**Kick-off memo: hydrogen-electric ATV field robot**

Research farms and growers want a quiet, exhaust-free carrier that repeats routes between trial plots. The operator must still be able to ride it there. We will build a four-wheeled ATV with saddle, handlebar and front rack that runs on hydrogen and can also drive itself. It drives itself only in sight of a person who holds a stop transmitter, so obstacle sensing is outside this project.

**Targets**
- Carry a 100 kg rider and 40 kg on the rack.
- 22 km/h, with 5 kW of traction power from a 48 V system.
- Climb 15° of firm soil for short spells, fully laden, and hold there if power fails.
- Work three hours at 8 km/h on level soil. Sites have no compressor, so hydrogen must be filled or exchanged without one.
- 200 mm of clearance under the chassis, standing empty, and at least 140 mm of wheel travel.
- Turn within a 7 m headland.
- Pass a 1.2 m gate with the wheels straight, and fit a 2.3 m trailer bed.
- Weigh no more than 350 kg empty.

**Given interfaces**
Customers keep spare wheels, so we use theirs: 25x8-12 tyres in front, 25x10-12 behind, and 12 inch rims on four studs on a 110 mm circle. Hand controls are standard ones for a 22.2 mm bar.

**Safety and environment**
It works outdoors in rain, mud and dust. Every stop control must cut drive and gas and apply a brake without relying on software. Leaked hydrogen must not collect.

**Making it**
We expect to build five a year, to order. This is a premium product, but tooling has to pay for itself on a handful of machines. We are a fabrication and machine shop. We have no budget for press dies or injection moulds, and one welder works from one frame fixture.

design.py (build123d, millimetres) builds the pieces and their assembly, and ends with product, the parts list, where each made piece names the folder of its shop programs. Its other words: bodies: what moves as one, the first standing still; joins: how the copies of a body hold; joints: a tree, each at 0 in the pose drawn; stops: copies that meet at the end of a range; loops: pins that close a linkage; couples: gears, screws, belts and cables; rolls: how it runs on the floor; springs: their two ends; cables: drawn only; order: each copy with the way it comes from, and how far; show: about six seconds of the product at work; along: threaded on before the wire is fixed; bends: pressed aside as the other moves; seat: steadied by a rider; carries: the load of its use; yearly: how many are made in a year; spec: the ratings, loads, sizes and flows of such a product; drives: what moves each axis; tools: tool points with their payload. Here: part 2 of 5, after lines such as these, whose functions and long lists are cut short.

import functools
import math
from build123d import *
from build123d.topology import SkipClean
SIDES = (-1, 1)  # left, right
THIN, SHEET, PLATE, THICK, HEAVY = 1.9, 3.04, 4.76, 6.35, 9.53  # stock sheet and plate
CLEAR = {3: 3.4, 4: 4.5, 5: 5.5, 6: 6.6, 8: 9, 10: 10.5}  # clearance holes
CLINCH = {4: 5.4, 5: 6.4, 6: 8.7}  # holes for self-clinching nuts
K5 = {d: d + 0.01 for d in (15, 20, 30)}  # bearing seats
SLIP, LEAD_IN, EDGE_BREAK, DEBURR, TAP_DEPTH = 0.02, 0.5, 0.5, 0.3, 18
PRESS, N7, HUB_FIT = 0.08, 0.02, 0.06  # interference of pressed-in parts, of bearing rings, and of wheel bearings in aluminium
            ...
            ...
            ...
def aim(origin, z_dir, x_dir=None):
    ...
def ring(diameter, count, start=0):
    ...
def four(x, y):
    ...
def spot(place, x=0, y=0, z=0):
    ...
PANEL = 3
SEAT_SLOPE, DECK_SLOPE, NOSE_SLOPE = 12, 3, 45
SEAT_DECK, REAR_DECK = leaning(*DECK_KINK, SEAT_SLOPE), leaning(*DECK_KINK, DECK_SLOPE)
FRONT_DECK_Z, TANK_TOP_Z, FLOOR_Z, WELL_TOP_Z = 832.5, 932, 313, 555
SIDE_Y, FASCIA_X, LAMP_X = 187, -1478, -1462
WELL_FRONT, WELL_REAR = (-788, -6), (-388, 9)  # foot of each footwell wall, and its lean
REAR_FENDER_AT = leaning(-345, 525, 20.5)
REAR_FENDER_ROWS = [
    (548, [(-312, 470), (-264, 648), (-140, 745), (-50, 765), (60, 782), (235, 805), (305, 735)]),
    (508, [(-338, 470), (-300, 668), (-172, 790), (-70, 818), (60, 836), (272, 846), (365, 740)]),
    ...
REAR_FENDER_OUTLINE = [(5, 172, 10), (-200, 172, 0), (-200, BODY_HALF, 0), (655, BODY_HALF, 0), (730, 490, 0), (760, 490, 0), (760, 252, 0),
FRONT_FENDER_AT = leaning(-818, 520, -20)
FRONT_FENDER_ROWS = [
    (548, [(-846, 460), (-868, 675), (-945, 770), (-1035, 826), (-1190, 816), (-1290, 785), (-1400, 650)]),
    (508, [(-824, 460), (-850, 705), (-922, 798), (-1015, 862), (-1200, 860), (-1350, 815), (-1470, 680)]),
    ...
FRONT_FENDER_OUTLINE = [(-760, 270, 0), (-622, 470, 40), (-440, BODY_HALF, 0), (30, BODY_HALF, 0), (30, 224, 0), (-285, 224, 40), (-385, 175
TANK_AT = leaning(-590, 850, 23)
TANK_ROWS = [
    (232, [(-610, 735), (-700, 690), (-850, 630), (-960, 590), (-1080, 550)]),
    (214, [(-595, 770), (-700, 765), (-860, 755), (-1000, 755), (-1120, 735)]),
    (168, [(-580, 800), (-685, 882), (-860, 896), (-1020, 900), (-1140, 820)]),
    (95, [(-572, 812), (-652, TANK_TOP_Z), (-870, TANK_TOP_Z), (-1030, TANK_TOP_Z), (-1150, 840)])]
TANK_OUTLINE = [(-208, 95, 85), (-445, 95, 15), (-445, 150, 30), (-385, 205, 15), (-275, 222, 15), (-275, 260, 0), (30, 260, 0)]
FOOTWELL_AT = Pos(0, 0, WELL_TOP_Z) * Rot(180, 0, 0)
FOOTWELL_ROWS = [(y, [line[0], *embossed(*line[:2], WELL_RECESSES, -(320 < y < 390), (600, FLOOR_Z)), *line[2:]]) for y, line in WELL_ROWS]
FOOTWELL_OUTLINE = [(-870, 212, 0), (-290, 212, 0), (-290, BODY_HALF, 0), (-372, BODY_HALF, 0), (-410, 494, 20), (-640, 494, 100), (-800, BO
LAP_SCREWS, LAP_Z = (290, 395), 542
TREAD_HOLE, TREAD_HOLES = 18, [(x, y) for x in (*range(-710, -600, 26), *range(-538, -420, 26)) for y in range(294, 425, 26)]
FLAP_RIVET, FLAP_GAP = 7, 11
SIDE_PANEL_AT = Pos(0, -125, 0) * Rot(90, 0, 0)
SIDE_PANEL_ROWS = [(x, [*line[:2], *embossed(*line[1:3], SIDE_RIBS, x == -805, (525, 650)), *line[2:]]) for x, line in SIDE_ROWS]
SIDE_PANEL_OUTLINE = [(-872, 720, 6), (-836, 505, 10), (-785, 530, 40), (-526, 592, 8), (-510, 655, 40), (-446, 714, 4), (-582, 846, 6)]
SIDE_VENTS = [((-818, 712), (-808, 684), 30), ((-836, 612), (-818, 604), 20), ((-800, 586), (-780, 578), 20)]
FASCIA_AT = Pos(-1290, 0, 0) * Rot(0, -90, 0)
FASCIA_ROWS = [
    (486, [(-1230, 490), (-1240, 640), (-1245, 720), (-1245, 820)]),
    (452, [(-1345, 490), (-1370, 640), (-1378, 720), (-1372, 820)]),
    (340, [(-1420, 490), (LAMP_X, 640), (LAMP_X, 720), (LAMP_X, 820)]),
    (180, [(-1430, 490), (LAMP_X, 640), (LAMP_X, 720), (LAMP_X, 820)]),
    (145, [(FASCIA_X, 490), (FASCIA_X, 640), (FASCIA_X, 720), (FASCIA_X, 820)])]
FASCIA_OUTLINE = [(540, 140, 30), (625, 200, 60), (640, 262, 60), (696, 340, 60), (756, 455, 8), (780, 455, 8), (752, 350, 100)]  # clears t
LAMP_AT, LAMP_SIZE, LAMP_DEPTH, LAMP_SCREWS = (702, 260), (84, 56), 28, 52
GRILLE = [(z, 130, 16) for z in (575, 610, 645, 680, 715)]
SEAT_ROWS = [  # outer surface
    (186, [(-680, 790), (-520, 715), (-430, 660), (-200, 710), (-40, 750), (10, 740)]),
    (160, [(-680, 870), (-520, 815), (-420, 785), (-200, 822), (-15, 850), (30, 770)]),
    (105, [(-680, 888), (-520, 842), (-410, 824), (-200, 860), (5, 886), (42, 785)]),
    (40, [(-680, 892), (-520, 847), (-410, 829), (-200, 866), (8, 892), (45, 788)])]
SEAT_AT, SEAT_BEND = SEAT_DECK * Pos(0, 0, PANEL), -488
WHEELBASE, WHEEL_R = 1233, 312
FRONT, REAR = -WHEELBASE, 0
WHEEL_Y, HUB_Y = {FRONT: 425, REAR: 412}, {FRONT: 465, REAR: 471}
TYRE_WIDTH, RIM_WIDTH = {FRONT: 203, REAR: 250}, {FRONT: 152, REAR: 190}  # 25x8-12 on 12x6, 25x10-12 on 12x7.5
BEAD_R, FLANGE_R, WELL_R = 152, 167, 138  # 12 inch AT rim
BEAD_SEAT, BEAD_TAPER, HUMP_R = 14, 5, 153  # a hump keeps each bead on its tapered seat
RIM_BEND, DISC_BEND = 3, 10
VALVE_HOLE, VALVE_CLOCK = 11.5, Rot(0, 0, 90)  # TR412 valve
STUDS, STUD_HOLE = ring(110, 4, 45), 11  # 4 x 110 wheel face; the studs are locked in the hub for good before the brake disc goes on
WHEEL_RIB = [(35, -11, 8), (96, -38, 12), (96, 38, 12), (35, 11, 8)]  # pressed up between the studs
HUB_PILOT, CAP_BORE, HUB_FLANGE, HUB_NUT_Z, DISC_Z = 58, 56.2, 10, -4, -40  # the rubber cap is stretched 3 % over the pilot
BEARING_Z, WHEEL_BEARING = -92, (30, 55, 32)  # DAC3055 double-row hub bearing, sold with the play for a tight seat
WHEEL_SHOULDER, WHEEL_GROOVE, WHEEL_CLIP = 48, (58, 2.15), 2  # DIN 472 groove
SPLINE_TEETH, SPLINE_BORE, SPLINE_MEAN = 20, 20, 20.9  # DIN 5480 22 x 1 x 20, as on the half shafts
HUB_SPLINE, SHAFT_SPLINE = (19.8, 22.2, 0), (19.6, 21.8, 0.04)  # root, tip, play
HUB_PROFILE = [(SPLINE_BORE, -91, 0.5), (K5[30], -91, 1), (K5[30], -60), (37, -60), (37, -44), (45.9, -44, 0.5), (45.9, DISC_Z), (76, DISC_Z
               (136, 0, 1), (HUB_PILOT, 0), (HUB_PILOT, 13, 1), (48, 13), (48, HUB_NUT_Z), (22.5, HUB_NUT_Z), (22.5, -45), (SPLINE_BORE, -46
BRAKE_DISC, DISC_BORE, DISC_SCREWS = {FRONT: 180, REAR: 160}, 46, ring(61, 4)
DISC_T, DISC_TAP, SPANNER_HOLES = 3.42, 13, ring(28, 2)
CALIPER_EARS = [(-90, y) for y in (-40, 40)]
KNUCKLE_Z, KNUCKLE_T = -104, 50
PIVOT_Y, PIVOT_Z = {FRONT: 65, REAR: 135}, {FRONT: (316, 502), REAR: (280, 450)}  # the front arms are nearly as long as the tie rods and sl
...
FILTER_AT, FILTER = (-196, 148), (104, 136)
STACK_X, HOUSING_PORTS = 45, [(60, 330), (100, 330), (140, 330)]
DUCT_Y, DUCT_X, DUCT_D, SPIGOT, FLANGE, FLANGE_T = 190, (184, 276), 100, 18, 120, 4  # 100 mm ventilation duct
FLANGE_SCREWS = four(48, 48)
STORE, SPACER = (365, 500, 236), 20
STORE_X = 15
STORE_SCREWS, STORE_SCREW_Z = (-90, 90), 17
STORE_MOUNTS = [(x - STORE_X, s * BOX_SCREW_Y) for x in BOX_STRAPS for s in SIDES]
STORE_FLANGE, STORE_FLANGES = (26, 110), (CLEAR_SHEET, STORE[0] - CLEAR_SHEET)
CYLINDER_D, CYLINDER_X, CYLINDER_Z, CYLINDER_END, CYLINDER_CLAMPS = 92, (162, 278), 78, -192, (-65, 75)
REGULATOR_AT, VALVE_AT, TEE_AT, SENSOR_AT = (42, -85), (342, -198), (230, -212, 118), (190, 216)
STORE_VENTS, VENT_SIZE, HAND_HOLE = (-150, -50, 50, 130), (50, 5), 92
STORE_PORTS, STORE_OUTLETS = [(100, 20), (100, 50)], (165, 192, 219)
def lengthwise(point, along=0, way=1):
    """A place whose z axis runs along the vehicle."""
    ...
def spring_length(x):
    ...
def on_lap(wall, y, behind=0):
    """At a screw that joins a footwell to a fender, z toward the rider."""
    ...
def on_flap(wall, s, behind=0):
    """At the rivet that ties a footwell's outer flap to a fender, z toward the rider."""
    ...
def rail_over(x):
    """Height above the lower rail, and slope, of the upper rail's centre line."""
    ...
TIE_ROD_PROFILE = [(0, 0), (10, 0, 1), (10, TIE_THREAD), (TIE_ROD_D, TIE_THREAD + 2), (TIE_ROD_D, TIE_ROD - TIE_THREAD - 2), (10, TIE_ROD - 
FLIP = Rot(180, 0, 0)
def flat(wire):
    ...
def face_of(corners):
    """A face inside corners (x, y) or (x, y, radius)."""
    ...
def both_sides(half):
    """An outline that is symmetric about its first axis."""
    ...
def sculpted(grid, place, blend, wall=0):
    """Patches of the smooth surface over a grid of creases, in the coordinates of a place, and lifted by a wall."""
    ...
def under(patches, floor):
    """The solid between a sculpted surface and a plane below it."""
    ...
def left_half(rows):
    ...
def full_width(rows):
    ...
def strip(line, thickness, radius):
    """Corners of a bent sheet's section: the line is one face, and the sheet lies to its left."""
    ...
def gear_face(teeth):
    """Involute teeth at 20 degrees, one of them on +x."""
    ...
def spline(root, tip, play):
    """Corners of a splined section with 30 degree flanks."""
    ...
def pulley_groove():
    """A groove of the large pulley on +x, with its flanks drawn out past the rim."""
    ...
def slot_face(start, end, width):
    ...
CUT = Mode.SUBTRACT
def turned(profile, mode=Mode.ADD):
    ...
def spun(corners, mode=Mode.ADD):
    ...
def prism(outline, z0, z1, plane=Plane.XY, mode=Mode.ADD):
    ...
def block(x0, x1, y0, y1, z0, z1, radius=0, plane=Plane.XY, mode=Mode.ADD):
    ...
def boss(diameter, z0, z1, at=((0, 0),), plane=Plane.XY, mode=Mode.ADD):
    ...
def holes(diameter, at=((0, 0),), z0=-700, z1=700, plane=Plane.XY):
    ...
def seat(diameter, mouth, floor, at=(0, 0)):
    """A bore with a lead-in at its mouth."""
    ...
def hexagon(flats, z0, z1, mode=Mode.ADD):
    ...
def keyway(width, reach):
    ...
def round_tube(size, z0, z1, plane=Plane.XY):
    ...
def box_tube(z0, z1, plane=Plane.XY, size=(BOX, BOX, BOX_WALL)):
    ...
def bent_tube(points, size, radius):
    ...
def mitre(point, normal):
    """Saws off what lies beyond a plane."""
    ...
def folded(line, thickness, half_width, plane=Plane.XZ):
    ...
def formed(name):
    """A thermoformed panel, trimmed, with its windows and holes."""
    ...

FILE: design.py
def panel(name):
    """A panel's creases, place, blend, outline, windows, and holes as (diameter, place in the vehicle)."""
    laps = lambda wall: [(7, on_lap(wall, s * y, 2 * PANEL)) for s in SIDES for y in LAP_SCREWS] + [(FLAP_RIVET, on_flap(wall, s, FLAP_GAP)) for s in SIDES]
    if name == "rear fender":
        drilled = [(8, SEAT_DECK * Pos(x, s * SEAT_STUD_Y)) for x in SEAT_STRAPS for s in SIDES] + [(SLEEVE + 1, REAR_DECK * Pos(x, s * BOX_SCREW_Y)) for x in BOX_STRAPS[:2] for s in SIDES]
        drilled += [(16, REAR_DECK * Pos(STORE_X + x, y)) for x, y in STORE_PORTS] + laps(WELL_REAR)
        return full_width(REAR_FENDER_ROWS), REAR_FENDER_AT, 34, both_sides(REAR_FENDER_OUTLINE), [], drilled
    if name == "front fender":
        return full_width(FRONT_FENDER_ROWS), FRONT_FENDER_AT, 34, both_sides(FRONT_FENDER_OUTLINE), [], [(SLEEVE + 1, Pos(x, s * RACK_FOOT_Y, FRONT_DECK_Z)) for x in FENDER_BARS for s in SIDES] + laps(WELL_FRONT)
    if name == "tank cover":
        return full_width(TANK_ROWS), TANK_AT, 34, both_sides(TANK_OUTLINE), [], [(PANEL_HOLE, Pos(STOP_X, 0, TANK_TOP_Z)), *((7, Pos(*p, TANK_TOP_Z)) for p in TANK_SCREWS)]
    if name == "footwell":
        drilled = [(7, on_lap(wall, -y)) for wall in (WELL_FRONT, WELL_REAR) for y in LAP_SCREWS] + [(7, Pos(x, -y, FLOOR_Z)) for x in OUTRIGGERS for y in FLOOR_SCREWS]
        drilled += [(FLAP_RIVET, on_flap(wall, -1)) for wall in (WELL_FRONT, WELL_REAR)]
        return left_half(FOOTWELL_ROWS), FOOTWELL_AT, 20, FOOTWELL_OUTLINE, [], drilled + [(TREAD_HOLE, Pos(x, -y, FLOOR_Z)) for x, y in TREAD_HOLES]
    if name == "side panel":
        grid = [[(x, -y, z) for y, z in line] for x, line in SIDE_PANEL_ROWS]
        return grid, SIDE_PANEL_AT, 16, SIDE_PANEL_OUTLINE, [slot_face(*vent) for vent in SIDE_VENTS], [(7, aim((x, -SIDE_Y, SIDE_SCREW_Z), (0, -1, 0))) for x in SIDE_SCREWS]
    (z, y), (wide, high) = LAMP_AT, LAMP_SIZE
    windows = [slot_face((z, s * y - (wide - high) / 2), (z, s * y + (wide - high) / 2), high + 1) for s in SIDES] + [slot_face((h, -w / 2), (h, w / 2), d) for h, w, d in GRILLE]
    drilled = [(7, lengthwise((FASCIA_X, s * RAIL_Y, h))) for s in SIDES for h in FASCIA_SCREWS] + [(5, lengthwise((LAMP_X, s * y + e * LAMP_SCREWS, z))) for s in SIDES for e in SIDES]
    return full_width(FASCIA_ROWS), FASCIA_AT, 20, both_sides(FASCIA_OUTLINE), windows, drilled


# ================================================================ Frame

def straight_box(length, size=(BOX, BOX, BOX_WALL), tapped=(), thread=6, floor=0):
    """Box tube along x about its middle, with holes for screws from its top down to a floor."""
    with BuildPart() as part:
        box_tube(-length / 2, length / 2, Plane.YZ, size)
        if tapped:
            holes(thread, [(x, 0) for x in tapped], floor)
    return part.part


LOWER_RAIL_X = (FRAME_FRONT + FRAME_REAR) / 2
def make_lower_rail(): return straight_box(FRAME_REAR - FRAME_FRONT, tapped=[x - LOWER_RAIL_X for x in SKID_SCREWS], thread=SKID_PILOT)
def make_cross_member(): return straight_box(2 * RAIL_Y - BOX)
def make_outrigger(): return straight_box(2 * OUTRIGGER_HALF, HEAVY_BOX, [s * y for s in SIDES for y in (BATTERY_STOP_Y, *FLOOR_SCREWS)], floor=-BOX)  # tapped through both walls
def make_front_tower(): return straight_box(2 * TOWER_HALF, HEAVY_BOX)
def make_rear_tower(): return straight_box(2 * TOWER_HALF, REAR_TOWER)


def make_upper_rail():
    with BuildPart() as part:
        bent_tube(RAIL_PATH, RAIL_TUBE, RAIL_BEND)
    return part.part


def post(name):
    height, slope = rail_over(POSTS[name])
    with BuildPart() as part:
        box_tube(0, height + BOX)
        mitre((0, 0, height - POST_GAP), (-sin(slope), 0, cos(slope)))
        holes(RAIL_TUBE[0], plane=Plane((0, 0, height), z_dir=(cos(slope), 0, sin(slope))))
    return part.part


def make_front_post(): return post("front")
def make_bay_post(): return post("bay")
def make_middle_post(): return post("middle")
def make_rear_post(): return post("rear")
def make_tail_post(): return post("tail")


def make_brace():
    half = BRACE * cos(45)
    with BuildPart() as part:
        round_tube(RACK_TUBE, -half - BOX, half + BOX)
        for s in SIDES:
            mitre((0, 0, s * half), (1, 0, s))
    return part.part


def bulkhead(x, *windows):
    half = BULKHEAD_OUTLINE[x]
    with BuildPart() as part:
        prism([*half, *((-y, z, r) for y, z, r in reversed(half))], 0, PLATE)
        holes(CLEAR[10], [(s * PIVOT_Y[x], z) for s in SIDES for z in PIVOT_Z[x]])
        for low, high in windows:
            block(-BULKHEAD_WINDOW, BULKHEAD_WINDOW, low, high, 0, PLATE, 15, mode=CUT)
        if x == REAR:
            holes(40, [(s * 58, 330) for s in SIDES])
            holes(CLEAR[8], [(s * CASE_T / 2, OUTPUT_Z + z) for s in SIDES for z in CASE_MOUNTS])
    return part.part


def make_front_bulkhead(): return bulkhead(FRONT, (340, 382), (428, 478))
def make_steering_bulkhead(): return bulkhead(FRONT, (340, 478))
def make_rear_bulkhead(): return bulkhead(REAR)


def make_fender_bar():
    with BuildPart() as part:
        block(-BOX / 2, BOX / 2, 0, BOX, -FENDER_BAR_HALF, FENDER_BAR_HALF, plane=Plane.YZ)
        block(CHANNEL_WALL - BOX / 2, BOX / 2 - CHANNEL_WALL, CHANNEL_WALL, BOX, -FENDER_BAR_HALF, FENDER_BAR_HALF, plane=Plane.YZ, mode=CUT)
        holes(CLEAR[8], [(s * RACK_FOOT_Y, 0) for s in SIDES])
    return part.part


def make_cross_plate():
    with BuildPart() as part:
        with BuildSketch():
            RectangleRounded(*STRAP, 6)
        extrude(amount=PLATE)
        holes(CLEAR[6], [(0, s * SEAT_STUD_Y) for s in SIDES])
        holes(CLINCH[6], [(0, s * BOX_SCREW_Y) for s in SIDES])
    return part.part


def make_clevis():
    half, r = CLEVIS_GAP / 2 + SHEET, CLEVIS_WIDTH / 2
    with BuildPart() as part:
        folded([(-half, 60), (-half, 0), (half, 0), (half, 60)], SHEET, r)
        prism(slot_face((0, -r), (0, CLEVIS_HEIGHT - 2), CLEVIS_WIDTH), -half - 1, half + 1, Plane.YZ, Mode.INTERSECT)
        holes(CLEVIS_HOLE, [(0, CLEVIS_HEIGHT)], plane=Plane.YZ)
    return part.part


FOOT_BAR_AT = COLUMN * Pos(0, 0, FOOT_BAR_Z + FOOT_BAR[1] / 2)
FOOT_BAR_ENDS = [(FRONT + s * BULKHEAD_GAP / 2 - FOOT_BAR_AT.position.X) / cos(RAKE) for s in SIDES]
FOOT_SEAT = FOOT_BEARING_Z - FOOT_BAR_Z - FOOT_BAR[1] / 2


def make_column_seat():
    w, h = (v / 2 for v in FOOT_BAR)
    with BuildPart() as part:
        block(-200, 200, -w, w, -h, h)
        for s, x in zip(SIDES, FOOT_BAR_ENDS):
            mitre((x, 0, 0), (s * cos(RAKE), 0, s * sin(RAKE)))
        holes(FOOT_SHOULDER)
        seat(COLUMN_BEARING[1] - N7, h, FOOT_SEAT)
        holes(COLUMN_GROOVE[0], z0=FOOT_SEAT + COLUMN_BEARING[2], z1=FOOT_SEAT + COLUMN_BEARING[2] + COLUMN_GROOVE[1])
    return part.part


STOP_HEIGHT = PITMAN_TOP - FOOT_BAR_Z - FOOT_BAR[1]


def make_steering_stop():
    with BuildPart() as part:
        boss(STOP_D, 0, STOP_HEIGHT)
    return part.part


def make_steering_plate():
    with BuildPart() as part:
        prism(both_sides([(-32, 40, 10), (0, 112, 8), (135, 112, 8)]), 0, THICK)
        holes(COLUMN_BUSH_SEAT)
        holes(40.3, [(SERVO_GAP, 0)])
        holes(CLEAR[5], [(SERVO_GAP + x, y) for x, y in SERVO_SCREWS])
        holes(5, GEAR_GUARD_SCREWS)
    return part.part


def make_motor_plate():
    foot, back = RAIL_TOP - MOTOR_Z, -BULKHEAD_GAP / 2 - PLATE - MOTOR_X
    with BuildPart() as part:
        prism([(-95, foot), (90, foot), (105, -70, 30), (back, -70), (back, -10), (105, 10, 30), (80, 85, 20), (-95, 85, 25)], 0, THICK)
        prism(slot_face((-4, 0), (4, 0), 44), 0, THICK, mode=CUT)
        prism(slot_face((-35, -125), (35, -125), 50), 0, THICK, mode=CUT)
        for x, y in MOTOR_SCREWS:  # slots set the belt's tension
            prism(slot_face((x - 4, y), (x + 4, y), CLEAR[8]), 0, THICK, mode=CUT)
        holes(6, [(x, -y) for x, y in GUARD_SCREWS])
    return part.part


def make_motor_gusset():
    with BuildPart() as part:
        prism([(0, 0), (45, 0), (45, 8), (8, 90), (0, 90)], 0, SHEET)
    return part.part


def make_belt_guard():
    with BuildPart() as part:
        folded([(-76, -36), (-76, 0), (76, 0)], THIN, 141, Plane.YZ.offset(44))
        for x, s in ((-97, 1), (185, -1)):
            prism([(x, 76), (x + 8 * s, 76), (x, 68)], 0, THIN, mode=CUT)
        holes(CLEAR[6], GUARD_SCREWS)
    return part.part


def make_guard_spacer():
    with BuildPart() as part:
        round_tube(GUARD_SPACER, 0, GUARD_GAP)
    return part.part


def make_battery_tray():
    x, (height, half) = TRAY_LIP + THIN, TRAY_FLANGE
    with BuildPart() as part:
        block(8 - x, x - 8, -TRAY_HALF, TRAY_HALF, 0, THIN, 10)
        for s in SIDES:
            folded([(-x, height), (-x, 0), (x, 0), (x, height)], THIN, half, Plane.XZ.offset(s * BATTERY_Y))
        block(-HOLD_DOWN - 15, HOLD_DOWN + 15, -32, 32, 0, THIN, 10)
        holes(TRAY_DRAIN, TRAY_DRAINS)
    return part.part


BATTERY_STOP_X = sum(OUTRIGGERS) / 2


def make_battery_stop():
    """Unscrewed, it lets the battery slide out sideways; its slots take up 4 each way."""
    with BuildPart() as part:
        folded([(0, 24), (0, 0), (36, 0)], SHEET, OUTRIGGERS[1] - BATTERY_STOP_X + BOX / 2, Plane.YZ)
        for x in OUTRIGGERS:
            prism(slot_face(*((x - BATTERY_STOP_X, BATTERY_STOP_Y - BATTERY_SIDE + 4 * s) for s in SIDES), CLEAR[6]), 0, SHEET, mode=CUT)
    return part.part


def make_battery_post():
    with BuildPart() as part:
        boss(BATTERY_POST, 0, BATTERY_POST_HEIGHT)
        holes(6, z0=BATTERY_POST_HEIGHT - TAP_DEPTH)
    return part.part


def make_battery_bar():
    x, y, high = BATTERY_BAR[0] / 2, BATTERY_BAR[1] / 2, BATTERY_BAR[2]
    with BuildPart() as part:
        block(-x, x, -y, y, 0, high)
        block(-x, x, CHANNEL_WALL - y, y - CHANNEL_WALL, CHANNEL_WALL, high, mode=CUT)
        holes(CLEAR[6], [(s * HOLD_DOWN, 0) for s in SIDES])
    return part.part


def unit_holes(place, *names):
    return [tuple((place.inverse() * screw).position)[:2] for name in names for screw in UNIT_SCREWS[name]]


SHELF_AT, BAY_FLOOR_AT = Pos(BATTERY_X, 0, SHELF_Z), Pos(BAY_X, 0, RAIL_TOP)


def make_power_shelf():
    half = (POSTS["middle"] - POSTS["bay"] - BOX) / 2
    with BuildPart() as part:
        folded([(-SIDE_Y, 52), (-SIDE_Y, 0), (SIDE_Y, 0), (SIDE_Y, 52)], SHEET, 102, Plane.YZ)
        block(-half, half, -RAIL_Y - 12, RAIL_Y + 12, 0, SHEET)
        holes(CLINCH[5], unit_holes(SHELF_AT, "Motor controller", "Charging converter", "Contactor", "Main fuse", "Precharger"))
        holes(CLINCH[6], [(x - BATTERY_X, SIDE_SCREW_Z - SHELF_Z) for x in SIDE_SCREWS], plane=Plane.XZ)
    return part.part


def make_bay_floor():
    with BuildPart() as part:
        block(-100, 100, -84, 84, 0, SHEET, 8)
        holes(CLINCH[5], unit_holes(BAY_FLOOR_AT, "Brake actuator", "Auxiliary converter"))
    return part.part


def make_control_shelf():
    level = Plane(CONTROL_SHELF.inverse() * Pos(0, 0, TANK_TOP_Z))
    riser = spot(CONTROL_SHELF, CONTROL_SHELF_LENGTH).X
    top = [level.from_local_coords((x, 0, 0)) for x in (riser, TANK_SCREWS[0][0] - 15)]
    with BuildPart() as part:
        folded([(0, 0), (CONTROL_SHELF_LENGTH, 0), *((p.X, p.Z) for p in top)], SHEET, 36)
        block(-8, 136, -160, 132, 0, SHEET, 8)
        holes(CLINCH[5], unit_holes(CONTROL_SHELF, "Navigation computer", "Stop receiver"), z1=SHEET)
        on_shelf = Plane(BOARD_ON_SHELF)
        holes(STANDOFF_HOLE, BOARD_HOLES, z1=SHEET, plane=on_shelf)
        holes(CLINCH[4], BOARD_COVER_SCREWS, z1=SHEET, plane=on_shelf)
        holes(CLINCH[6], TANK_SCREWS, -10, 0, level)
    return part.part


def make_button_stand():
    """Carries the stop button on both upper rails, back to back with the shelf's riser; z runs down from its top."""
    corner = spot(CONTROL_SHELF, CONTROL_SHELF_LENGTH).X + 2 * SHEET * (1 - tan(45 + SEAT_SLOPE / 2))
    rails = (TANK_TOP_Z - UNDER_SEAT[1]) * cos(SEAT_SLOPE) - (corner - UNDER_SEAT[0]) * sin(SEAT_SLOPE)
    legs = Plane((corner, 0, 0), x_dir=(sin(SEAT_SLOPE), 0, cos(SEAT_SLOPE)), z_dir=(cos(SEAT_SLOPE), 0, -sin(SEAT_SLOPE)))
    with BuildPart() as part:
        folded([(corner + 30 * sin(SEAT_SLOPE), 30 * cos(SEAT_SLOPE)), (corner, 0), (STOP_X + 15, 0)], SHEET, 50)
        prism(both_sides([(20, 50), (rails - 30, RAIL_Y + 17, 20), (rails - COPE_TIP, RAIL_Y + 17), (rails - COPE_TIP, RAIL_Y - 17), (50, 24, 15)]), 0, SHEET, legs)
        holes(RAIL_TUBE[0], [(rails, s * RAIL_Y) for s in SIDES], plane=legs)
        holes(PANEL_HOLE, [(STOP_X, 0)], z1=SHEET)
    return part.part


def make_isolator_plate():
    with BuildPart() as part:
        block(-30, 58, -56, 60, 0, SHEET, 8)
        holes(PANEL_HOLE, [(0, s * ISOLATOR_SPAN / 2) for s in SIDES])
    return part.part


def make_skid_plate(blank=False):
    with BuildPart() as part:
        block(FRAME_FRONT + 20, FRAME_REAR - 10, -RAIL_Y - 14, RAIL_Y + 14, 0, SHEET, 20)
        holes(SKID_DRAIN, SKID_DRAINS)
        if not blank:
            chamfer(part.edges().filter_by(Plane.XY), EDGE_BREAK)
        holes(6.5, [(x, s * RAIL_Y) for x in SKID_SCREWS for s in SIDES])
    return part.part


FASCIA_STAY = FRONT - POST_X - BOX / 2 - FASCIA_X


def make_fascia_stay():
    with BuildPart() as part:
        boss(STAY_D, 0, FASCIA_STAY)
        holes(6, z0=FASCIA_STAY - TAP_DEPTH)
    return part.part


def make_bumper_hoop():
    with BuildPart() as part:
        bent_tube(BUMPER_PATH, RAIL_TUBE, BUMPER_BEND)
    return part.part


def make_bumper_bar():
    with BuildPart() as part:
        bent_tube(BUMPER_BAR_PATH, RAIL_TUBE, BUMPER_BEND)
    return part.part


# ================================================================ Suspension

def make_pivot_tube():
    half = PIVOT_SPAN / 2 - BUSH_FLANGE
    with BuildPart() as part:
        round_tube(PIVOT_TUBE, -half, half)
        for s in SIDES:
            holes(BUSH_SEAT, z0=s * (half - BUSH_DEPTH), z1=s * half)
    return part.part


def make_pivot_bush():
    with BuildPart() as part:
        turned(BUSH_PROFILE)
    return part.part


def pivot_pin(length):
    with BuildPart() as part:
        turned(pin_profile(length))
        for s in SIDES:
            holes(10, z0=s * (length / 2 - PIN_TAP), z1=s * length / 2)
    return part.part


def pin_profile(length):
    return [(0, -length / 2), (PIVOT_PIN, -length / 2, LEAD_IN), (PIVOT_PIN, length / 2, LEAD_IN), (0, length / 2)]


def make_caliper_spacer():
    with BuildPart() as part:
        round_tube(SPACER_TUBE, (CASE_T - CASE_BOSS) / 2, (CASE_BOSS - CASE_T) / 2)
    return part.part


OUTER_SPAN = [b - a - EYE for a, b in REAR_LEG_X]
def make_pivot_pin(): return pivot_pin(PIVOT_SPAN)
def make_lower_pin(): return pivot_pin(OUTER_SPAN[LOWER])
def make_upper_pin(): return pivot_pin(OUTER_SPAN[UPPER])


def front_leg_line(level):
    """Length of a front wishbone's leg, and its angle to the arm's middle line."""
    across, out = FRONT_LEG_X[0] - FRONT_LEG_X[1], ARM_LENGTH[FRONT][level] - SOCKET_REACH
    return math.hypot(across, out), math.degrees(math.atan2(across, out))


def front_leg(level):
    length, angle = front_leg_line(level)
    with BuildPart() as part:
        round_tube(LEG_TUBE[FRONT], 0, length + 10)
        mitre((0, 0, length), (sin(angle), 0, cos(angle)))
        holes(PIVOT_TUBE[0], plane=Plane((0, 0, 0), z_dir=(cos(angle), 0, -sin(angle))))
    return part.part


def make_front_lower_leg(): return front_leg(LOWER)
def make_front_upper_leg(): return front_leg(UPPER)


def make_rear_leg():
    length = ARM_LENGTH[REAR][LOWER]
    with BuildPart() as part:
        round_tube(LEG_TUBE[REAR], 0, length)
        holes(EYE, [(0, 0), (0, length)], plane=Plane.YZ)
    return part.part


def make_wishbone_eye():
    with BuildPart() as part:
        turned(EYE_PROFILE)
    return part.part


SOCKET_OUTLINE = [(-29, -SOCKET_REACH, 2), (29, -SOCKET_REACH, 2), (21, 23, 22), (-21, 23, 22)]


def make_wishbone_end():
    with BuildPart() as part:
        prism(SOCKET_OUTLINE, -SOCKET_T / 2, SOCKET_T / 2)
        seat(SOCKET_BORE, SOCKET_T / 2, SOCKET_FLOOR)  # the spring's load presses the joint onto this shoulder
        holes(SOCKET_HOLE)
    return part.part


def make_front_gusset():
    with BuildPart() as part:
        prism([(-42, -26, 4), (42, -26, 4), (30, 26, 4), (-30, 26, 4)], 0, SHEET)
    return part.part


def make_rear_gusset():
    with BuildPart() as part:
        prism([(-68, -20, 4), (92, -50, 6), (92, 50, 6), (-68, 20, 4)], 0, SHEET)
        holes(28, [(-15, 0)])
    return part.part


BEARING_SEAT = BEARING_Z - KNUCKLE_Z
def in_knuckle(x, y): return y - HUB_Y[x] - KNUCKLE_Z


def bearing_seat():
    """The groove's outer flank holds the circlip against the bearing."""
    flank = BEARING_SEAT + WHEEL_BEARING[2] + WHEEL_CLIP
    holes(WHEEL_SHOULDER)
    seat(WHEEL_BEARING[1] - HUB_FIT, KNUCKLE_T, BEARING_SEAT)
    holes(WHEEL_GROOVE[0], z0=flank - WHEEL_GROOVE[1], z1=flank)


def taper_seat(thread, mouth):
    """For a ball stud, which goes in along the z axis of that place."""
    d, length = TAPERS[thread]
    with Locations(mouth):
        Cone(d / 2, (d - length / TAPER) / 2, length, align=(Align.CENTER, Align.CENTER, Align.MIN), mode=CUT)


KNUCKLE_TAPERS = [  # thread, mouth, way along y
    *((12, (0, s * BALL_SEAT, in_knuckle(FRONT, y)), -s) for s, (y, _) in zip(SIDES, OUTER[FRONT])), (10, (TIE_OUTER[0], TIE_ARM[0], in_knuckle(FRONT, TIE_OUTER[1])), 1)]
NUT_WINDOWS = [[(e * (NUT_WINDOW[0] - NUT_WINDOW[1]) / 2, s * (BALL_SEAT - TAPERS[12][1] - NUT_WINDOW[1] / 2)) for e in SIDES] for s in SIDES]


def make_left_knuckle():
    with BuildPart() as part:
        prism(KNUCKLE_OUTLINE, 0, KNUCKLE_T)
        bearing_seat()
        holes(CLEAR[8], CALIPER_EARS)
        for ends in NUT_WINDOWS:
            prism(slot_face(*ends, NUT_WINDOW[1]), 0, KNUCKLE_T, mode=CUT)
        for thread, mouth, way in KNUCKLE_TAPERS:
            taper_seat(thread, aim(mouth, (0, way, 0)))
    return part.part


def make_left_upright():
    with BuildPart() as part:
        prism(UPRIGHT_OUTLINE, 0, KNUCKLE_T)
        bearing_seat()
        holes(BUSH_SEAT, [(z - WHEEL_R, in_knuckle(REAR, y)) for y, z in OUTER[REAR]], plane=Plane.YZ)
    return part.part


def other_hand(piece, plane=Plane.XZ):
    with BuildPart() as part:
        add(piece.mirror(plane), clean=False)
    return part.part


def make_right_knuckle(): return other_hand(make_left_knuckle())
def make_right_upright(): return other_hand(make_left_upright())


def coil_spring(x):
    with BuildPart() as part:
        round_tube((SPRING_OD[x], SPRING_WIRE[x]), 0, spring_length(x))
    return part.part


def make_front_spring(): return coil_spring(FRONT)
def make_rear_spring(): return coil_spring(REAR)


# ================================================================ Hubs and wheels

def make_hub():
    with BuildPart() as part:
        turned(HUB_PROFILE)
        prism(spline(*HUB_SPLINE), BEARING_Z, 0, mode=CUT)
        holes(10, STUDS)
        holes(6, DISC_SCREWS, DISC_Z, DISC_Z + DISC_TAP)
    return part.part


STUB_PROFILE = [(0, BEARING_Z - 8), (38, BEARING_Z - 8, 1), (38, BEARING_Z), (SPLINE_BORE - 0.2, BEARING_Z), (SPLINE_BORE - 0.2, -20, 1), (16, -20), (16, 21, 1.5), (0, 21)]


def make_front_stub():
    with BuildPart() as part:
        turned(STUB_PROFILE)
        holes(5, SPANNER_HOLES, z1=BEARING_Z)
    return part.part


def brake_disc(x):
    with BuildPart() as part:
        boss(BRAKE_DISC[x], 0, DISC_T)
        holes(DISC_BORE + 0.2)
        holes(CLEAR[6], DISC_SCREWS)
        holes(16, ring(98, 8, 22.5))
        holes(6, ring(BRAKE_DISC[x] - 24, 16))
    return part.part


def make_front_brake_disc(): return brake_disc(FRONT)
def make_rear_brake_disc(): return brake_disc(REAR)

def rim_line(x):
    """The tyre's side of half a rim, from the well over the hump and the bead's seat to the rolled flange."""
    half = RIM_WIDTH[x] / 2
    return [(WELL_R, half - 38), (HUMP_R, half - 23), (HUMP_R, half - BEAD_SEAT - 4), (BEAD_R - BEAD_SEAT * tan(BEAD_TAPER), half - BEAD_SEAT), (BEAD_R, half),
            (FLANGE_R - 4, half), (FLANGE_R + 1, half + 8), (FLANGE_R - 2, half + 12)]


def valve_seat(x):
    (r0, z0), (r1, z1) = rim_line(x)[:2]
    return aim(((r0 + r1) / 2, 0, (z0 + z1) / 2), (-1, 0, 1))


WHEEL_DISC_LINE = [(HUB_PILOT / 2 + 0.3, 0), (76, 0), (100, 11), (112, 11), (WELL_R - PLATE - 1, -14), (WELL_R - PLATE - 1, -30)]


def make_wheel(x):
    """A bought steel wheel about the middle of its rim: the disc has a raised ring and four ribs."""
    face = HUB_Y[x] - WHEEL_Y[x]
    with BuildPart() as part:
        spun(strip([*((r, -z) for r, z in reversed(rim_line(x))), *rim_line(x)], THIN, RIM_BEND))
        spun(strip([(r, z + face) for r, z in WHEEL_DISC_LINE], PLATE, DISC_BEND))
        with BuildSketch(Plane.XY.offset(face + 2)), PolarLocations(0, len(STUDS)):
            add(face_of(WHEEL_RIB))
        extrude(amount=12, taper=25)
        holes(STUD_HOLE, STUDS)
        holes(VALVE_HOLE, z0=-2, z1=5, plane=Plane(VALVE_CLOCK * valve_seat(x)))
    return part.part


def make_hub_cap():
    with BuildPart() as part:
        spun([(CAP_BORE / 2, 0), (32, 0), (32, 10, 4), (23, 16, 4), (20, 28, 5), (0, 28), (0, 25.5), (18, 25.5, 3), (21, 14.5), (CAP_BORE / 2, 9)])
    return part.part


# ================================================================ Steering

def make_column():
    with BuildPart() as part:
        turned(COLUMN_PROFILE)
        holes(PIN_D, [(0, z) for z in PIN_Z], plane=Plane.XZ)
    return part.part


def make_column_head():
    with BuildPart() as part:
        block(-30, 30, -52, 52, 0, HEAVY, 6)
    return part.part


def make_column_bush():
    with BuildPart() as part:
        turned(COLUMN_BUSH_PROFILE)
    return part.part


def make_pitman_arm():
    with BuildPart() as part:
        prism(both_sides(PITMAN_OUTLINE), 0, PITMAN_T)
        seat(COLUMN_BORE, PITMAN_T, 0)
        for s in SIDES:
            taper_seat(10, Pos(PITMAN_BALL[0], s * PITMAN_BALL[1], PITMAN_T) * FLIP)
        holes(PIN_D, [(0, PITMAN_T / 2)], plane=Plane.XZ)
    return part.part


def make_tie_rod():
    with BuildPart() as part:
        turned(TIE_ROD_PROFILE)
    return part.part


def cut_teeth(teeth, z0, z1):
    prism(Face(Wire.make_circle(MODULE * teeth), [gear_face(teeth).outer_wire()]), z0, z1, mode=CUT)


def make_steering_gear():
    with BuildPart() as part:
        turned(STEER_GEAR_PROFILE)
        cut_teeth(STEER_TEETH[0], 0, STEER_FACE[0])
        holes(STEER_GEAR_HOLE, STEER_GEAR_HOLES)
        for s in SIDES:
            block(-15, 15, s * PITMAN_FLANK, s * STEER_HUB[0], HUB_FLATS_Z, STEER_HUB[1], mode=CUT)
        holes(PIN_D, [(0, PIN_Z[1] - STEER_GEAR_Z)], plane=Plane.XZ)
    return part.part


def make_steering_pinion():
    with BuildPart() as part:
        turned(STEER_PINION_PROFILE)
        cut_teeth(STEER_TEETH[1], 0, STEER_FACE[1])
        keyway(KEY[0], SERVO_SHAFT_D / 2 + KEYWAY)
    return part.part


def make_gear_guard():
    """Stands on the steering plate, and keeps fingers and leads out of the gears"""
    over_gear, over_pinion, pinion = STEER_GEAR_Z + STEER_FACE[0] + 4 - PLATE_Z - THICK, 34, (SERVO_GAP, 0)
    with BuildPart() as part:
        prism(slot_face(*GEAR_GUARD_SCREWS, 14), 0, 4)
        for wall, mode in ((2, Mode.ADD), (0, CUT)):
            prism(two_circles([r + wall for r in GEAR_GUARD], True, pinion), 0, over_gear + wall, mode=mode)
            boss(24 + 2 * wall, 0, over_pinion + wall, [pinion], mode=mode)
        holes(STEER_HUB[0] + 3)
        holes(CLEAR[5], GEAR_GUARD_SCREWS)
    return part.part


def clamp_half(hole):
    with BuildPart() as part:
        block(-CLAMP_SIZE[0] / 2, CLAMP_SIZE[0] / 2, -CLAMP_SIZE[1] / 2, CLAMP_SIZE[1] / 2, 0.5, CLAMP_HEIGHT)
        holes(BAR_TUBE[0], plane=Plane.XZ)
        holes(hole, [(s * CLAMP_SCREW_X, 0) for s in SIDES])
    return part.part


def make_bar_riser(): return clamp_half(8)
def make_bar_clamp(): return clamp_half(CLEAR[8])


def make_handlebar():
    with BuildPart() as part:
        bent_tube(BAR_PATH, BAR_TUBE, BAR_BEND)
    return part.part


def make_display_bracket():
    table = Plane(DISPLAY_ON_BRACKET)
    with BuildPart() as part:
        folded([(-30, 0), (BRACKET_BEND, 0), (BRACKET_BEND + 40 * cos(RAKE), 40 * sin(RAKE))], SHEET, 52)
        block(-DISPLAY[0] / 2, DISPLAY[0] / 2, -DISPLAY[1] / 2, DISPLAY[1] / 2, -SHEET, 0, 6, table)
        holes(CLEAR[8], four(CLAMP_SCREW_X, CLAMP_Y))
        holes(CLINCH[4], POD_SCREWS)
        holes(CLEAR[3], DISPLAY_SCREWS, plane=table)
    return part.part


def make_display_case():
    x, y, high = DISPLAY[0] / 2, DISPLAY[1] / 2, DISPLAY[2]
    with BuildPart() as part:
        block(-x, x, -y, y, 0, high, 6)
        fillet(part.edges().group_by(Axis.Z)[-1], 2.5)
        block(3 - x, x - 3, 3 - y, y - 3, 0, high - 3, 3, mode=CUT)
        for a, b in DISPLAY_SCREWS:
            block(a - 7, a + 7, b - 7, b + 7, 0, high - 3, 1)
        holes(2.3, DISPLAY_SCREWS, 0, 12)
        block(-16, 10, -38, 38, 0, high, 2, mode=CUT)
        holes(9, [(0, 27)], -x, 3 - x, Plane.YZ)
        holes(8.4, DISPLAY_SOCKETS, y - 3, y, Plane.XZ)
        holes(7.6, DISPLAY_KEYS)
    return part.part


def make_bar_cover():
    """Covers the clamps; it is open below, and notched for the bar and the bracket."""
    low, top = -34, SHEET + POD_HEIGHT
    with BuildPart() as part:
        for wall, mode in ((0, Mode.ADD), (2.5, CUT)):
            with BuildPart(mode=mode) as body:
                with BuildSketch(Plane.XY.offset(low)):
                    with Locations((-8, 0)):
                        RectangleRounded(124 - 2 * wall, 142 - 2 * wall, 34 - wall)
                extrude(amount=top - low - wall, taper=7)
                fillet(body.edges().group_by(Axis.Z)[-1], 14 - wall)
        boss(13, SHEET, top - 1, POD_SCREWS)
        holes(CLEAR[4], POD_SCREWS)
        holes(8.5, POD_SCREWS, SHEET + 5)
        prism(slot_face((4, -60), (4, -CLAMP_HEIGHT + 2), 36), -90, 90, Plane.XZ, CUT)
        block(0, 90, -53, 53, low, SHEET + 1, mode=CUT)
        holes(16.5, [(KEY_SWITCH_X, 0)])
    return part.part


# ================================================================ Final drive

def two_circles(radii, hull=False, second=PINION_AT):
    """Round a gear and its pinion."""
    with BuildSketch() as sketch:
        for at, r in zip(((0, 0), second), radii):
            with Locations(at):
                Circle(r)
        if hull:
            along = Vector(second)
            lean = math.degrees(math.acos((radii[0] - radii[1]) / along.length))
            sides = [along.normalized().rotate(Axis.Z, s * lean) for s in SIDES]
            add(face_of([tuple(p)[:2] for p in (sides[0] * radii[0], along + sides[0] * radii[1], along + sides[1] * radii[1], sides[1] * radii[0])]))
    return sketch.face()


CASE_BOSSES, GEAR_ROOMS = (38, 33), (86, 27)


def case_half(left):
    with BuildPart() as part:
        prism(CASE_OUTLINE, 0, CASE_T)
        prism(two_circles(CASE_BOSSES, True), CASE_T, CASE_BOSS)
        prism(two_circles(GEAR_ROOMS), 0, GEAR_ROOM, mode=CUT)
        for at, bearing, seal in (((0, 0), OUTPUT_BEARING, OUTPUT_SEAL), (PINION_AT, PINION_BEARING, PINION_SEAL)):
            seat(bearing[1] - N7, GEAR_ROOM, GEAR_ROOM + bearing[2], at)
            seat(seal[1], CASE_BOSS, SEAL_Z, at)
            holes(seal[1] - 2 * SEAL_SHOULDER, [at])
        holes(CLEAR[6] if left else 6, CASE_SCREWS)
        holes(DOWEL[0], CASE_DOWELS[:1] if left else CASE_DOWELS)
        holes(CLEAR[8], REAR_CALIPER_EARS)
        if left:
            holes(6, OIL_PORTS)
            prism(slot_face(*DOWEL_SLOT_ENDS, DOWEL_SLOT[0]), 0, DOWEL_SLOT[1], mode=CUT)
        for s in SIDES:
            holes(8, [(y, CASE_T / 2) for y in CASE_MOUNTS], s * (CASE_HALF - CASE_TAP), s * CASE_HALF, Plane.YZ)
    return part.part


def make_left_gearcase(): return case_half(True)
def make_right_gearcase(): return other_hand(case_half(False))


def make_output_gear():
    with BuildPart() as part:
        turned(OUTPUT_PROFILE)
        cut_teeth(FINAL_TEETH[0], -FINAL_FACE[0] / 2, FINAL_FACE[0] / 2)
        prism(spline(*HUB_SPLINE), -OUTPUT_END, OUTPUT_END, mode=CUT)
        holes(RING_RELIEF[0], z0=-RING_RELIEF[1] / 2, z1=RING_RELIEF[1] / 2)
        holes(GEAR_HOLE, GEAR_HOLES)
    return part.part


def key_seat(key, z, floor, mode=CUT, top=30):
    width, length = key
    prism(slot_face((0, z - (length - width) / 2), (0, z + (length - width) / 2), width), floor, top, Plane.YZ, mode)


def make_pinion_shaft():
    with BuildPart() as part:
        turned(PINION_PROFILE)
        cut_teeth(FINAL_TEETH[1], -FINAL_FACE[1] / 2, FINAL_FACE[1] / 2)
        for s in SIDES:
            with BuildSketch(Plane.XY.offset(s * SEAT_START)):
                Circle(K5[20])
                RegularPolygon((PINION_HEX - HEX_PLAY) / 2, 6, major_radius=False, mode=CUT)
            extrude(amount=s * (SEAT_END - SEAT_START), mode=CUT)
    return part.part


def make_disc_hub():
    with BuildPart() as part:
        turned(DISC_HUB_PROFILE)
        hexagon(PINION_HEX, SEAT_START, SEAT_END, CUT)
        holes(6, DISC_SCREWS)
    return part.part


def make_large_pulley():
    with BuildPart() as part:
        turned(PULLEY_PROFILE)
        with BuildSketch(Plane.XY.offset(SEAT_START)), PolarLocations(0, BELT_TEETH[0]):
            add(flat(pulley_groove().close()))
        extrude(amount=SEAT_END - SEAT_START, mode=CUT)
        hexagon(PINION_HEX, SEAT_START, SEAT_END, CUT)
        holes(PULLEY_HOLE, PULLEY_HOLES)
    return part.part


# ================================================================ Bodywork

@functools.cache
def formed_panel(name):
    with BuildPart() as part:
        formed(name)
    return part.part


def make_front_fender(): return formed_panel("front fender")
def make_rear_fender(): return formed_panel("rear fender")
def make_tank_cover(): return formed_panel("tank cover")
def make_fascia(): return formed_panel("fascia")
def make_left_footwell(): return formed_panel("footwell")
def make_right_footwell(): return other_hand(make_left_footwell())
def make_left_side_panel(): return formed_panel("side panel")
def make_right_side_panel(): return other_hand(make_left_side_panel())


def make_foot_peg():
    with BuildPart() as part:
        folded([(-18, 20), (-18, 0), (18, 0), (18, 20)], THIN, 64)
        holes(10, [(y, 21) for y in range(-52, 53, 13)], plane=Plane.YZ)
        holes(CLEAR[6], [(0, s * (FLOOR_SCREWS[1] - FLOOR_SCREWS[0]) / 2) for s in SIDES])
    return part.part


NOSE_ANGLE = NOSE_SLOPE + SEAT_SLOPE
def seat_line(nose, tail): return [(SEAT_BEND - nose * cos(NOSE_ANGLE), nose * sin(NOSE_ANGLE)), (SEAT_BEND, 0), (tail, 0)]


def make_seat_pan():
    nose = Plane(Pos(SEAT_BEND, 0, 0) * Rot(0, NOSE_ANGLE, 0))
    with BuildPart() as part:
        folded(seat_line(165, -55), THIN, 140)
        for s in SIDES:
            prism([(-170, s * 85), (-170, s * 141), (-90, s * 141)], -1, 3, nose, CUT)
            prism([(-50, s * 110), (-50, s * 141), (-100, s * 141)], -1, 3, mode=CUT)
        holes(6, [(x, s * SEAT_STUD_Y) for x in SEAT_STRAPS for s in SIDES])
    return part.part


def over_seat_pan():
    """All that lies above the pan."""
    tail, bend, nose = strip(seat_line(260, 60), THIN, THIN)[3:]
    return Solid.extrude(Plane.XZ.offset(240) * face_of([nose, bend[:2], tail, (tail[0], nose[1])]), (0, 480, 0))


def make_saddle():
    with BuildPart() as part, SkipClean():
        add(under(sculpted(full_width(SEAT_ROWS), SEAT_AT, 60), -150) & over_seat_pan(), clean=False)
    return part.part


def make_rack_hoop():
    with BuildPart() as part:
        bent_tube(RACK_PATH, RACK_TUBE, RACK_BEND)
        holes(RACK_TUBE[0], [(FENDER_BARS[0], 0)], -RACK_STRUTS[-1] - 20, 0, Plane.XZ)
    return part.part


def rack_tube(length):
    with BuildPart() as part:
        round_tube(RACK_TUBE, COPE_TIP, length - COPE_TIP)
        holes(RACK_TUBE[0], [(0, 0), (0, length)], plane=Plane.YZ)
    return part.part


def make_rack_cross_tube(): return rack_tube(2 * RACK_HALF)
def make_rack_strut(): return rack_tube(FENDER_BARS[0] - FENDER_BARS[1])


def make_rack_foot():
    with BuildPart() as part:
        turned(RACK_FOOT_PROFILE)
        holes(RACK_TUBE[0], [(0, RACK_FOOT)], plane=Plane.XZ)
        holes(8, z1=RACK_TAP - PANEL)
    return part.part


# ================================================================ Fuel-cell housing and cylinder box

def carrier_plate(thickness, hole):
    with BuildPart() as part:
        block(-165, 165, -15, 15, 0, thickness, 5)
        holes(hole, [(y, 0) for y in CARRIER_BOLTS])
    return part.part


def make_tail_plate(): return carrier_plate(HEAVY, 8)
def make_carrier_plate(): return carrier_plate(PLATE, CLEAR[8])


def make_carrier_hoop():
    with BuildPart() as part:
        bent_tube(HOOP_PATH, RACK_TUBE, RACK_BEND)
    return part.part


def make_guard_bar():
    with BuildPart() as part:
        bent_tube(GUARD_PATH, GUARD_TUBE, GUARD_BEND)
    return part.part


def make_housing_floor():
    with BuildPart() as part:
        block(0, HOUSING[0], -HOUSING[1] / 2, HOUSING[1] / 2, 0, CLEAR_SHEET)
        holes(7, [(x, s * SEAT_STUD_Y) for x in CARRIER_STRAPS for s in SIDES])
        holes(20, [DRAIN_AT])  # the stack's spent air and water leave here
    return part.part


def make_housing_top():
    with BuildPart() as part:
        block(0, HOUSING[0], -HOUSING[1] / 2, HOUSING[1] / 2, 0, CLEAR_SHEET)
        duct_ports(DUCT_X[0], 5)
    return part.part


def duct_ports(x, hole):
    for s in SIDES:
        holes(DUCT_D - 6, [(x, s * DUCT_Y)])
        holes(hole, [(x + a, s * DUCT_Y + b) for a, b in FLANGE_SCREWS])


def housing_wall():
    block(-HOUSING[1] / 2, HOUSING[1] / 2, CLEAR_SHEET, HOUSING[2] - CLEAR_SHEET, 0, CLEAR_SHEET)


def filter_face(less=0):
    (y, z), rise = FILTER_AT, (FILTER[1] - FILTER[0]) / 2
    return slot_face((y, z - rise), (y, z + rise), FILTER[0] - less)


def make_housing_front():
    with BuildPart() as part:
        housing_wall()
        prism(slot_face(BLOWER_AT, (-HOUSING[1], BLOWER_AT[1]), 60), 0, CLEAR_SHEET, mode=CUT)
        holes(16, HOUSING_PORTS)
        holes(22, [AIR_INLET])
        holes(FAN_D, [FAN_AT])
        holes(5, [(FAN_AT[0] + y, FAN_AT[1] + z) for y, z in FAN_SCREWS])
    return part.part


def make_housing_back():
    with BuildPart() as part:
        housing_wall()
        prism(filter_face(12), 0, CLEAR_SHEET, mode=CUT)
    return part.part


def make_housing_side():
    with BuildPart() as part:
        block(0, HOUSING[0], 0, HOUSING[2], 0, CLEAR_SHEET, 2)
        holes(7, SIDE_WALL_SCREWS)
    return part.part


def make_duct_flange():
    with BuildPart() as part:
        block(-FLANGE / 2, FLANGE / 2, -54, 54, 0, FLANGE_T, 5)
        boss(DUCT_D, FLANGE_T, FLANGE_T + SPIGOT)
        chamfer(part.edges().group_by(Axis.Z)[-1], 1)
        holes(DUCT_D - 6)
        holes(CLEAR[4], FLANGE_SCREWS)
    return part.part


def make_box_floor():
    (front, back), (height, half) = STORE_FLANGES, STORE_FLANGE
    with BuildPart() as part:
        folded([(front, height), (front, 0), (back, 0), (back, height)], SHEET, half)
        block(front + 8, back - 8, CLEAR_SHEET + 0.5 - STORE[1] / 2, STORE[1] / 2 - CLEAR_SHEET - 0.5, 0, SHEET, 3)
        duct_ports(DUCT_X[1], CLINCH[4])
        for y in (s * y for s in SIDES for y in STORE_OUTLETS):  # warm air outlet
            prism(slot_face((40, y), (190, y), 16), 0, SHEET, mode=CUT)
        holes(CLEAR[6], STORE_MOUNTS)
        holes(CLEAR[8], [(x, y) for x in CYLINDER_X for y in CYLINDER_CLAMPS])
        holes(CLEAR[4], [(x, y + s * 12) for x, y in (REGULATOR_AT, VALVE_AT) for s in SIDES])
        holes(16, STORE_PORTS)
        holes(CLINCH[4], [(y, STORE_SCREW_Z) for y in STORE_SCREWS], plane=Plane.YZ)
    return part.part


def store_wall(front):
    with BuildPart() as part:
        block(-STORE[1] / 2, STORE[1] / 2, 0, STORE[2] - CLEAR_SHEET, 0, CLEAR_SHEET)
        holes(5, [(y, STORE_SCREW_Z) for y in STORE_SCREWS])
        if front:
            holes(10, [(y, STORE[2] - 20) for y in range(30, 151, 30)])  # vents
        else:  # the hood's highest edge is open, so no gas gathers under the lid
            for y in STORE_VENTS:
                block(y - VENT_SIZE[0] / 2, y + VENT_SIZE[0] / 2, STORE[2] - CLEAR_SHEET - VENT_SIZE[1], STORE[2] + 5, 0, CLEAR_SHEET, 3, mode=CUT)
    return part.part


def make_box_front(): return store_wall(True)
def make_box_back(): return store_wall(False)


def make_box_side(hand_hole=False):
    with BuildPart() as part:
        block(CLEAR_SHEET, STORE[0] - CLEAR_SHEET, 0, STORE[2] - CLEAR_SHEET, 0, CLEAR_SHEET)
        if hand_hole:  # both cylinders are shut by hand through it
            prism(slot_face(*((x, CYLINDER_Z) for x in CYLINDER_X), HAND_HOLE), 0, CLEAR_SHEET, mode=CUT)
    return part.part


def make_box_valve_side(): return make_box_side(hand_hole=True)


def make_box_top():
    with BuildPart() as part:
        block(0, STORE[0], -STORE[1] / 2, STORE[1] / 2, 0, CLEAR_SHEET)
    return part.part


SPACER_PROFILE = [(CLEAR[6], -PANEL), (SLEEVE, -PANEL, 0.3), (SLEEVE, 0), (24, 0, 0.3), (24, SPACER, 1), (CLEAR[6], SPACER)]


def make_box_spacer():
    with BuildPart() as part:
        turned(SPACER_PROFILE)
    return part.part


def make_control_board():
    with BuildPart() as part:
        block(-BOARD[0] / 2, BOARD[0] / 2, -BOARD[1] / 2, BOARD[1] / 2, 0, BOARD[2])
        holes(3.2, BOARD_HOLES)
        holes(3, [(end * (BOARD[0] / 2 - 4.7), y + peg) for port, (end, y, _) in BOARD_PORTS.items() for peg in BOARD_PEGS.get(port, ())])
    return part.part


def make_board_cover():
    """Its four feet set the gasket's squeeze; the plugs lie inside it."""
    x, y, high = BOARD_COVER[0] / 2, BOARD_COVER[1] / 2, BOARD_COVER[2]
    with BuildPart() as part:
        block(-x, x, -y, y, GASKET_GAP, high, 6)
        for ends in (BOARD_COVER_SCREWS[:2], BOARD_COVER_SCREWS[2:]):
            prism(slot_face(*ends, 13), GASKET_GAP, 5)
        boss(9, 0, GASKET_GAP, BOARD_COVER_SCREWS)
        block(COVER_WALL - x, x - COVER_WALL, COVER_WALL - y, y - COVER_WALL, 0, high - COVER_WALL, 3, mode=CUT)
        lead_window(0, -x, x, CUT)
        holes(CLEAR[4], BOARD_COVER_SCREWS)
    return part.part


def lead_window(grow, x0, x1, mode=Mode.ADD):
    y, z = (size / 2 + grow for size in LEAD_WINDOW)
    block(-y, y, LEAD_Z - SHEET - z, LEAD_Z - SHEET + z, *sorted((x0, x1)), 4 + grow, Plane.YZ, mode)


# ================================================================ Bought parts

FLATS = {3: 5.5, 4: 7, 5: 8, 6: 10, 8: 13, 10: 16, 12: 18, 16: 24}


def shank(d, length):
    turned([(0, -length), (d, -length, 0.1 * min(d, 6)), (d, 0), (0, 0)])


def hex_head(d, high):
    hexagon(FLATS[d], 0, high)
    turned([(0, 0), (FLATS[d], 0), (FLATS[d] * 1.2, FLATS[d] * 0.08), (FLATS[d] * 1.2, high - FLATS[d] * 0.08), (FLATS[d], high), (0, high)], Mode.INTERSECT)


@functools.cache
def make_hex_bolt(d, length):
    with BuildPart() as part:
        hex_head(d, {6: 4, 8: 5.3, 10: 6.4}[d])
        shank(d, length)
    return part.part


@functools.cache
def make_cap_screw(d, length):
    with BuildPart() as part:
        head = {5: 8.5, 6: 10, 8: 13, 10: 16}[d]
        turned([(0, 0), (head, 0), (head, d, 0.09 * d), (0, d)])
        hexagon({5: 4, 6: 5, 8: 6, 10: 8}[d], 0.45 * d, d, CUT)
        shank(d, length)
    return part.part


@functools.cache
def make_button_screw(d, length):
    head, high, key = {3: (5.7, 1.65, 2), 4: (7.6, 2.2, 2.5), 5: (9.5, 2.75, 3), 6: (10.5, 3.3, 4), 8: (14, 4.4, 5)}[d]
    with BuildPart() as part:
        spun([(0, 0), (head / 2, 0), (head / 2, 0.25 * high), (0.33 * head, high, 0.2 * head), (0, high)])
        hexagon(key, 0.4 * high, high, CUT)
        shank(d, length)
    return part.part


@functools.cache
def make_tapping_screw(d, length):
    head, high = {2.9: (5.5, 2.4), 4.8: (9.1, 4)}[d]
    with BuildPart() as part:
        turned([(0, -length), (0.2 * d, -length), (d, 0.8 * d - length), (d, 0), (head, 0), (head, high, 0.375 * high), (0, high)])
        for x, y in ((0.45 * d, 0.1 * d), (0.1 * d, 0.45 * d)):
            block(-x, x, -y, y, 0.45 * high, high, mode=CUT)
    return part.part


@functools.cache
def make_nut(d, nylon=True):
    high, collar = {4: (3.2, 5), 6: (5.2, 7), 8: (6.8, 9.2), 10: (8.4, 11.4), 12: (10.8, 14.4), 16: (14.8, 19.6)}[d]
    with BuildPart() as part:
        hex_head(d, high)
        if nylon:
            turned([(0, high), (0.94 * FLATS[d], high), (0.8 * FLATS[d], collar), (0, collar)])
        holes(d)
    return part.part


@functools.cache
def make_washer(bore, outside, thickness):
    with BuildPart() as part:
        round_tube((outside, (outside - bore) / 2), 0, thickness)
    return part.part


@functools.cache
def make_pin(d, length):
    with BuildPart() as part:
        turned([(0, 0), (d, 0, 0.5), (d, length, 0.5), (0, length)])
    return part.part


def make_case_shim():
    """Slotted, so that it goes in from the side once the screws are started."""
    with BuildPart() as part:
        block(-9, 20, -12, 12, 0, SHIM, 3)
        prism(slot_face((-12, 0), (0, 0), CLEAR[8]), 0, SHIM, mode=CUT)
    return part.part


def make_fitted_bolt():
    with BuildPart() as part:
        hex_head(8, 5.3)
        shank(8, 60)
        turned([(0, -43.5), (PIN_D + 0.01, -43.5, 0.5), (PIN_D + 0.01, 0), (0, 0)])
    return part.part


def make_wheel_nut():
    with BuildPart() as part:
        hex_head(10, 10)
        turned([(0, 0), (21.8, 0), (21.8, 1.5), (15, 3), (0, 3)])
        holes(10)
    return part.part


@functools.cache
def make_clinch_nut(d):
    """Hardened: it bears the screw's proof load where a thread in the sheet would strip."""
    outside, high = {4: (7.9, 2), 5: (8.7, 2), 6: (11, 4)}[d]
    with BuildPart() as part:
        turned([(d, -0.9), (CLINCH[d], -0.9), (CLINCH[d], 0), (outside, 0), (outside, high), (d, high)])
    return part.part


def make_seat_stud():
    with BuildPart() as part:
        turned([(0, 0), (6, 0), (6, 20, 0.6), (0, 20)])
    return part.part


def make_push_rivet():
    """Its ribs are drawn as they lie in the holes"""
    with BuildPart() as part:
        turned([(0, -18), (FLAP_RIVET + PRESS, -18, 2), (FLAP_RIVET + PRESS, 0.2), (14, 0.2), (14, 2.8, 1.8), (0, 2.8)])
    return part.part


def make_breather():
    with BuildPart() as part:
        hex_head(6, 4)
        turned([(0, 4), (9, 4), (9, 11, 1.5), (0, 11)])
        shank(6, 7)
        holes(2, z1=8)
        holes(1.5, [(0, 7)], plane=Plane.XZ)
    return part.part


def make_key(key):
    with BuildPart() as part:
        key_seat(key, 0, 0, Mode.ADD, key[0])
    return part.part


def race(size): return size[0] + 0.32 * (size[1] - size[0])


@functools.cache
def make_inner_ring(size):
    with BuildPart() as part:
        turned([(size[0], 0, 0.3), (race(size), 0), (race(size), size[2]), (size[0], size[2], 0.3)])
    return part.part


@functools.cache
def make_outer_ring(size):
    with BuildPart() as part:
        turned([(race(size) + 0.3, 0), (size[1], 0, 0.3), (size[1], size[2], 0.3), (race(size) + 0.3, size[2])])
    return part.part


def make_shaft_seal(size):
    bore, outside, wide = size
    with BuildPart() as part:
        turned([(bore + 3, 0), (outside, 0, 0.5), (outside, wide), (bore + 3, wide), (bore, 3), (bore, 2)])
    return part.part


def make_circlip(groove, thickness):
    with BuildPart() as part:
        round_tube((groove, groove / 12), 0, thickness)
        block(0, groove, -groove / 10, groove / 10, 0, thickness, mode=CUT)
    return part.part


def make_tube_plug(size):
    bore = size[0] - 2 * size[1] + PRESS
    with BuildPart() as part:
        turned([(0, -10), (bore, -10, 1), (bore, 0), (size[0], 0), (size[0], 3, 1.5), (0, 3)])
    return part.part


def make_box_plug(wall):
    """Caps the sawn end of a box tube"""
    half, grip = BOX / 2, (BOX + PRESS) / 2 - wall
    with BuildPart() as part:
        block(-half, half, -half, half, 0, 3, wall + 1)
        block(-grip, grip, -grip, grip, -10, 0, 2)
        chamfer([edge for end in (0, -1) for edge in part.edges().group_by(Axis.Z)[end]], 1)
    return part.part
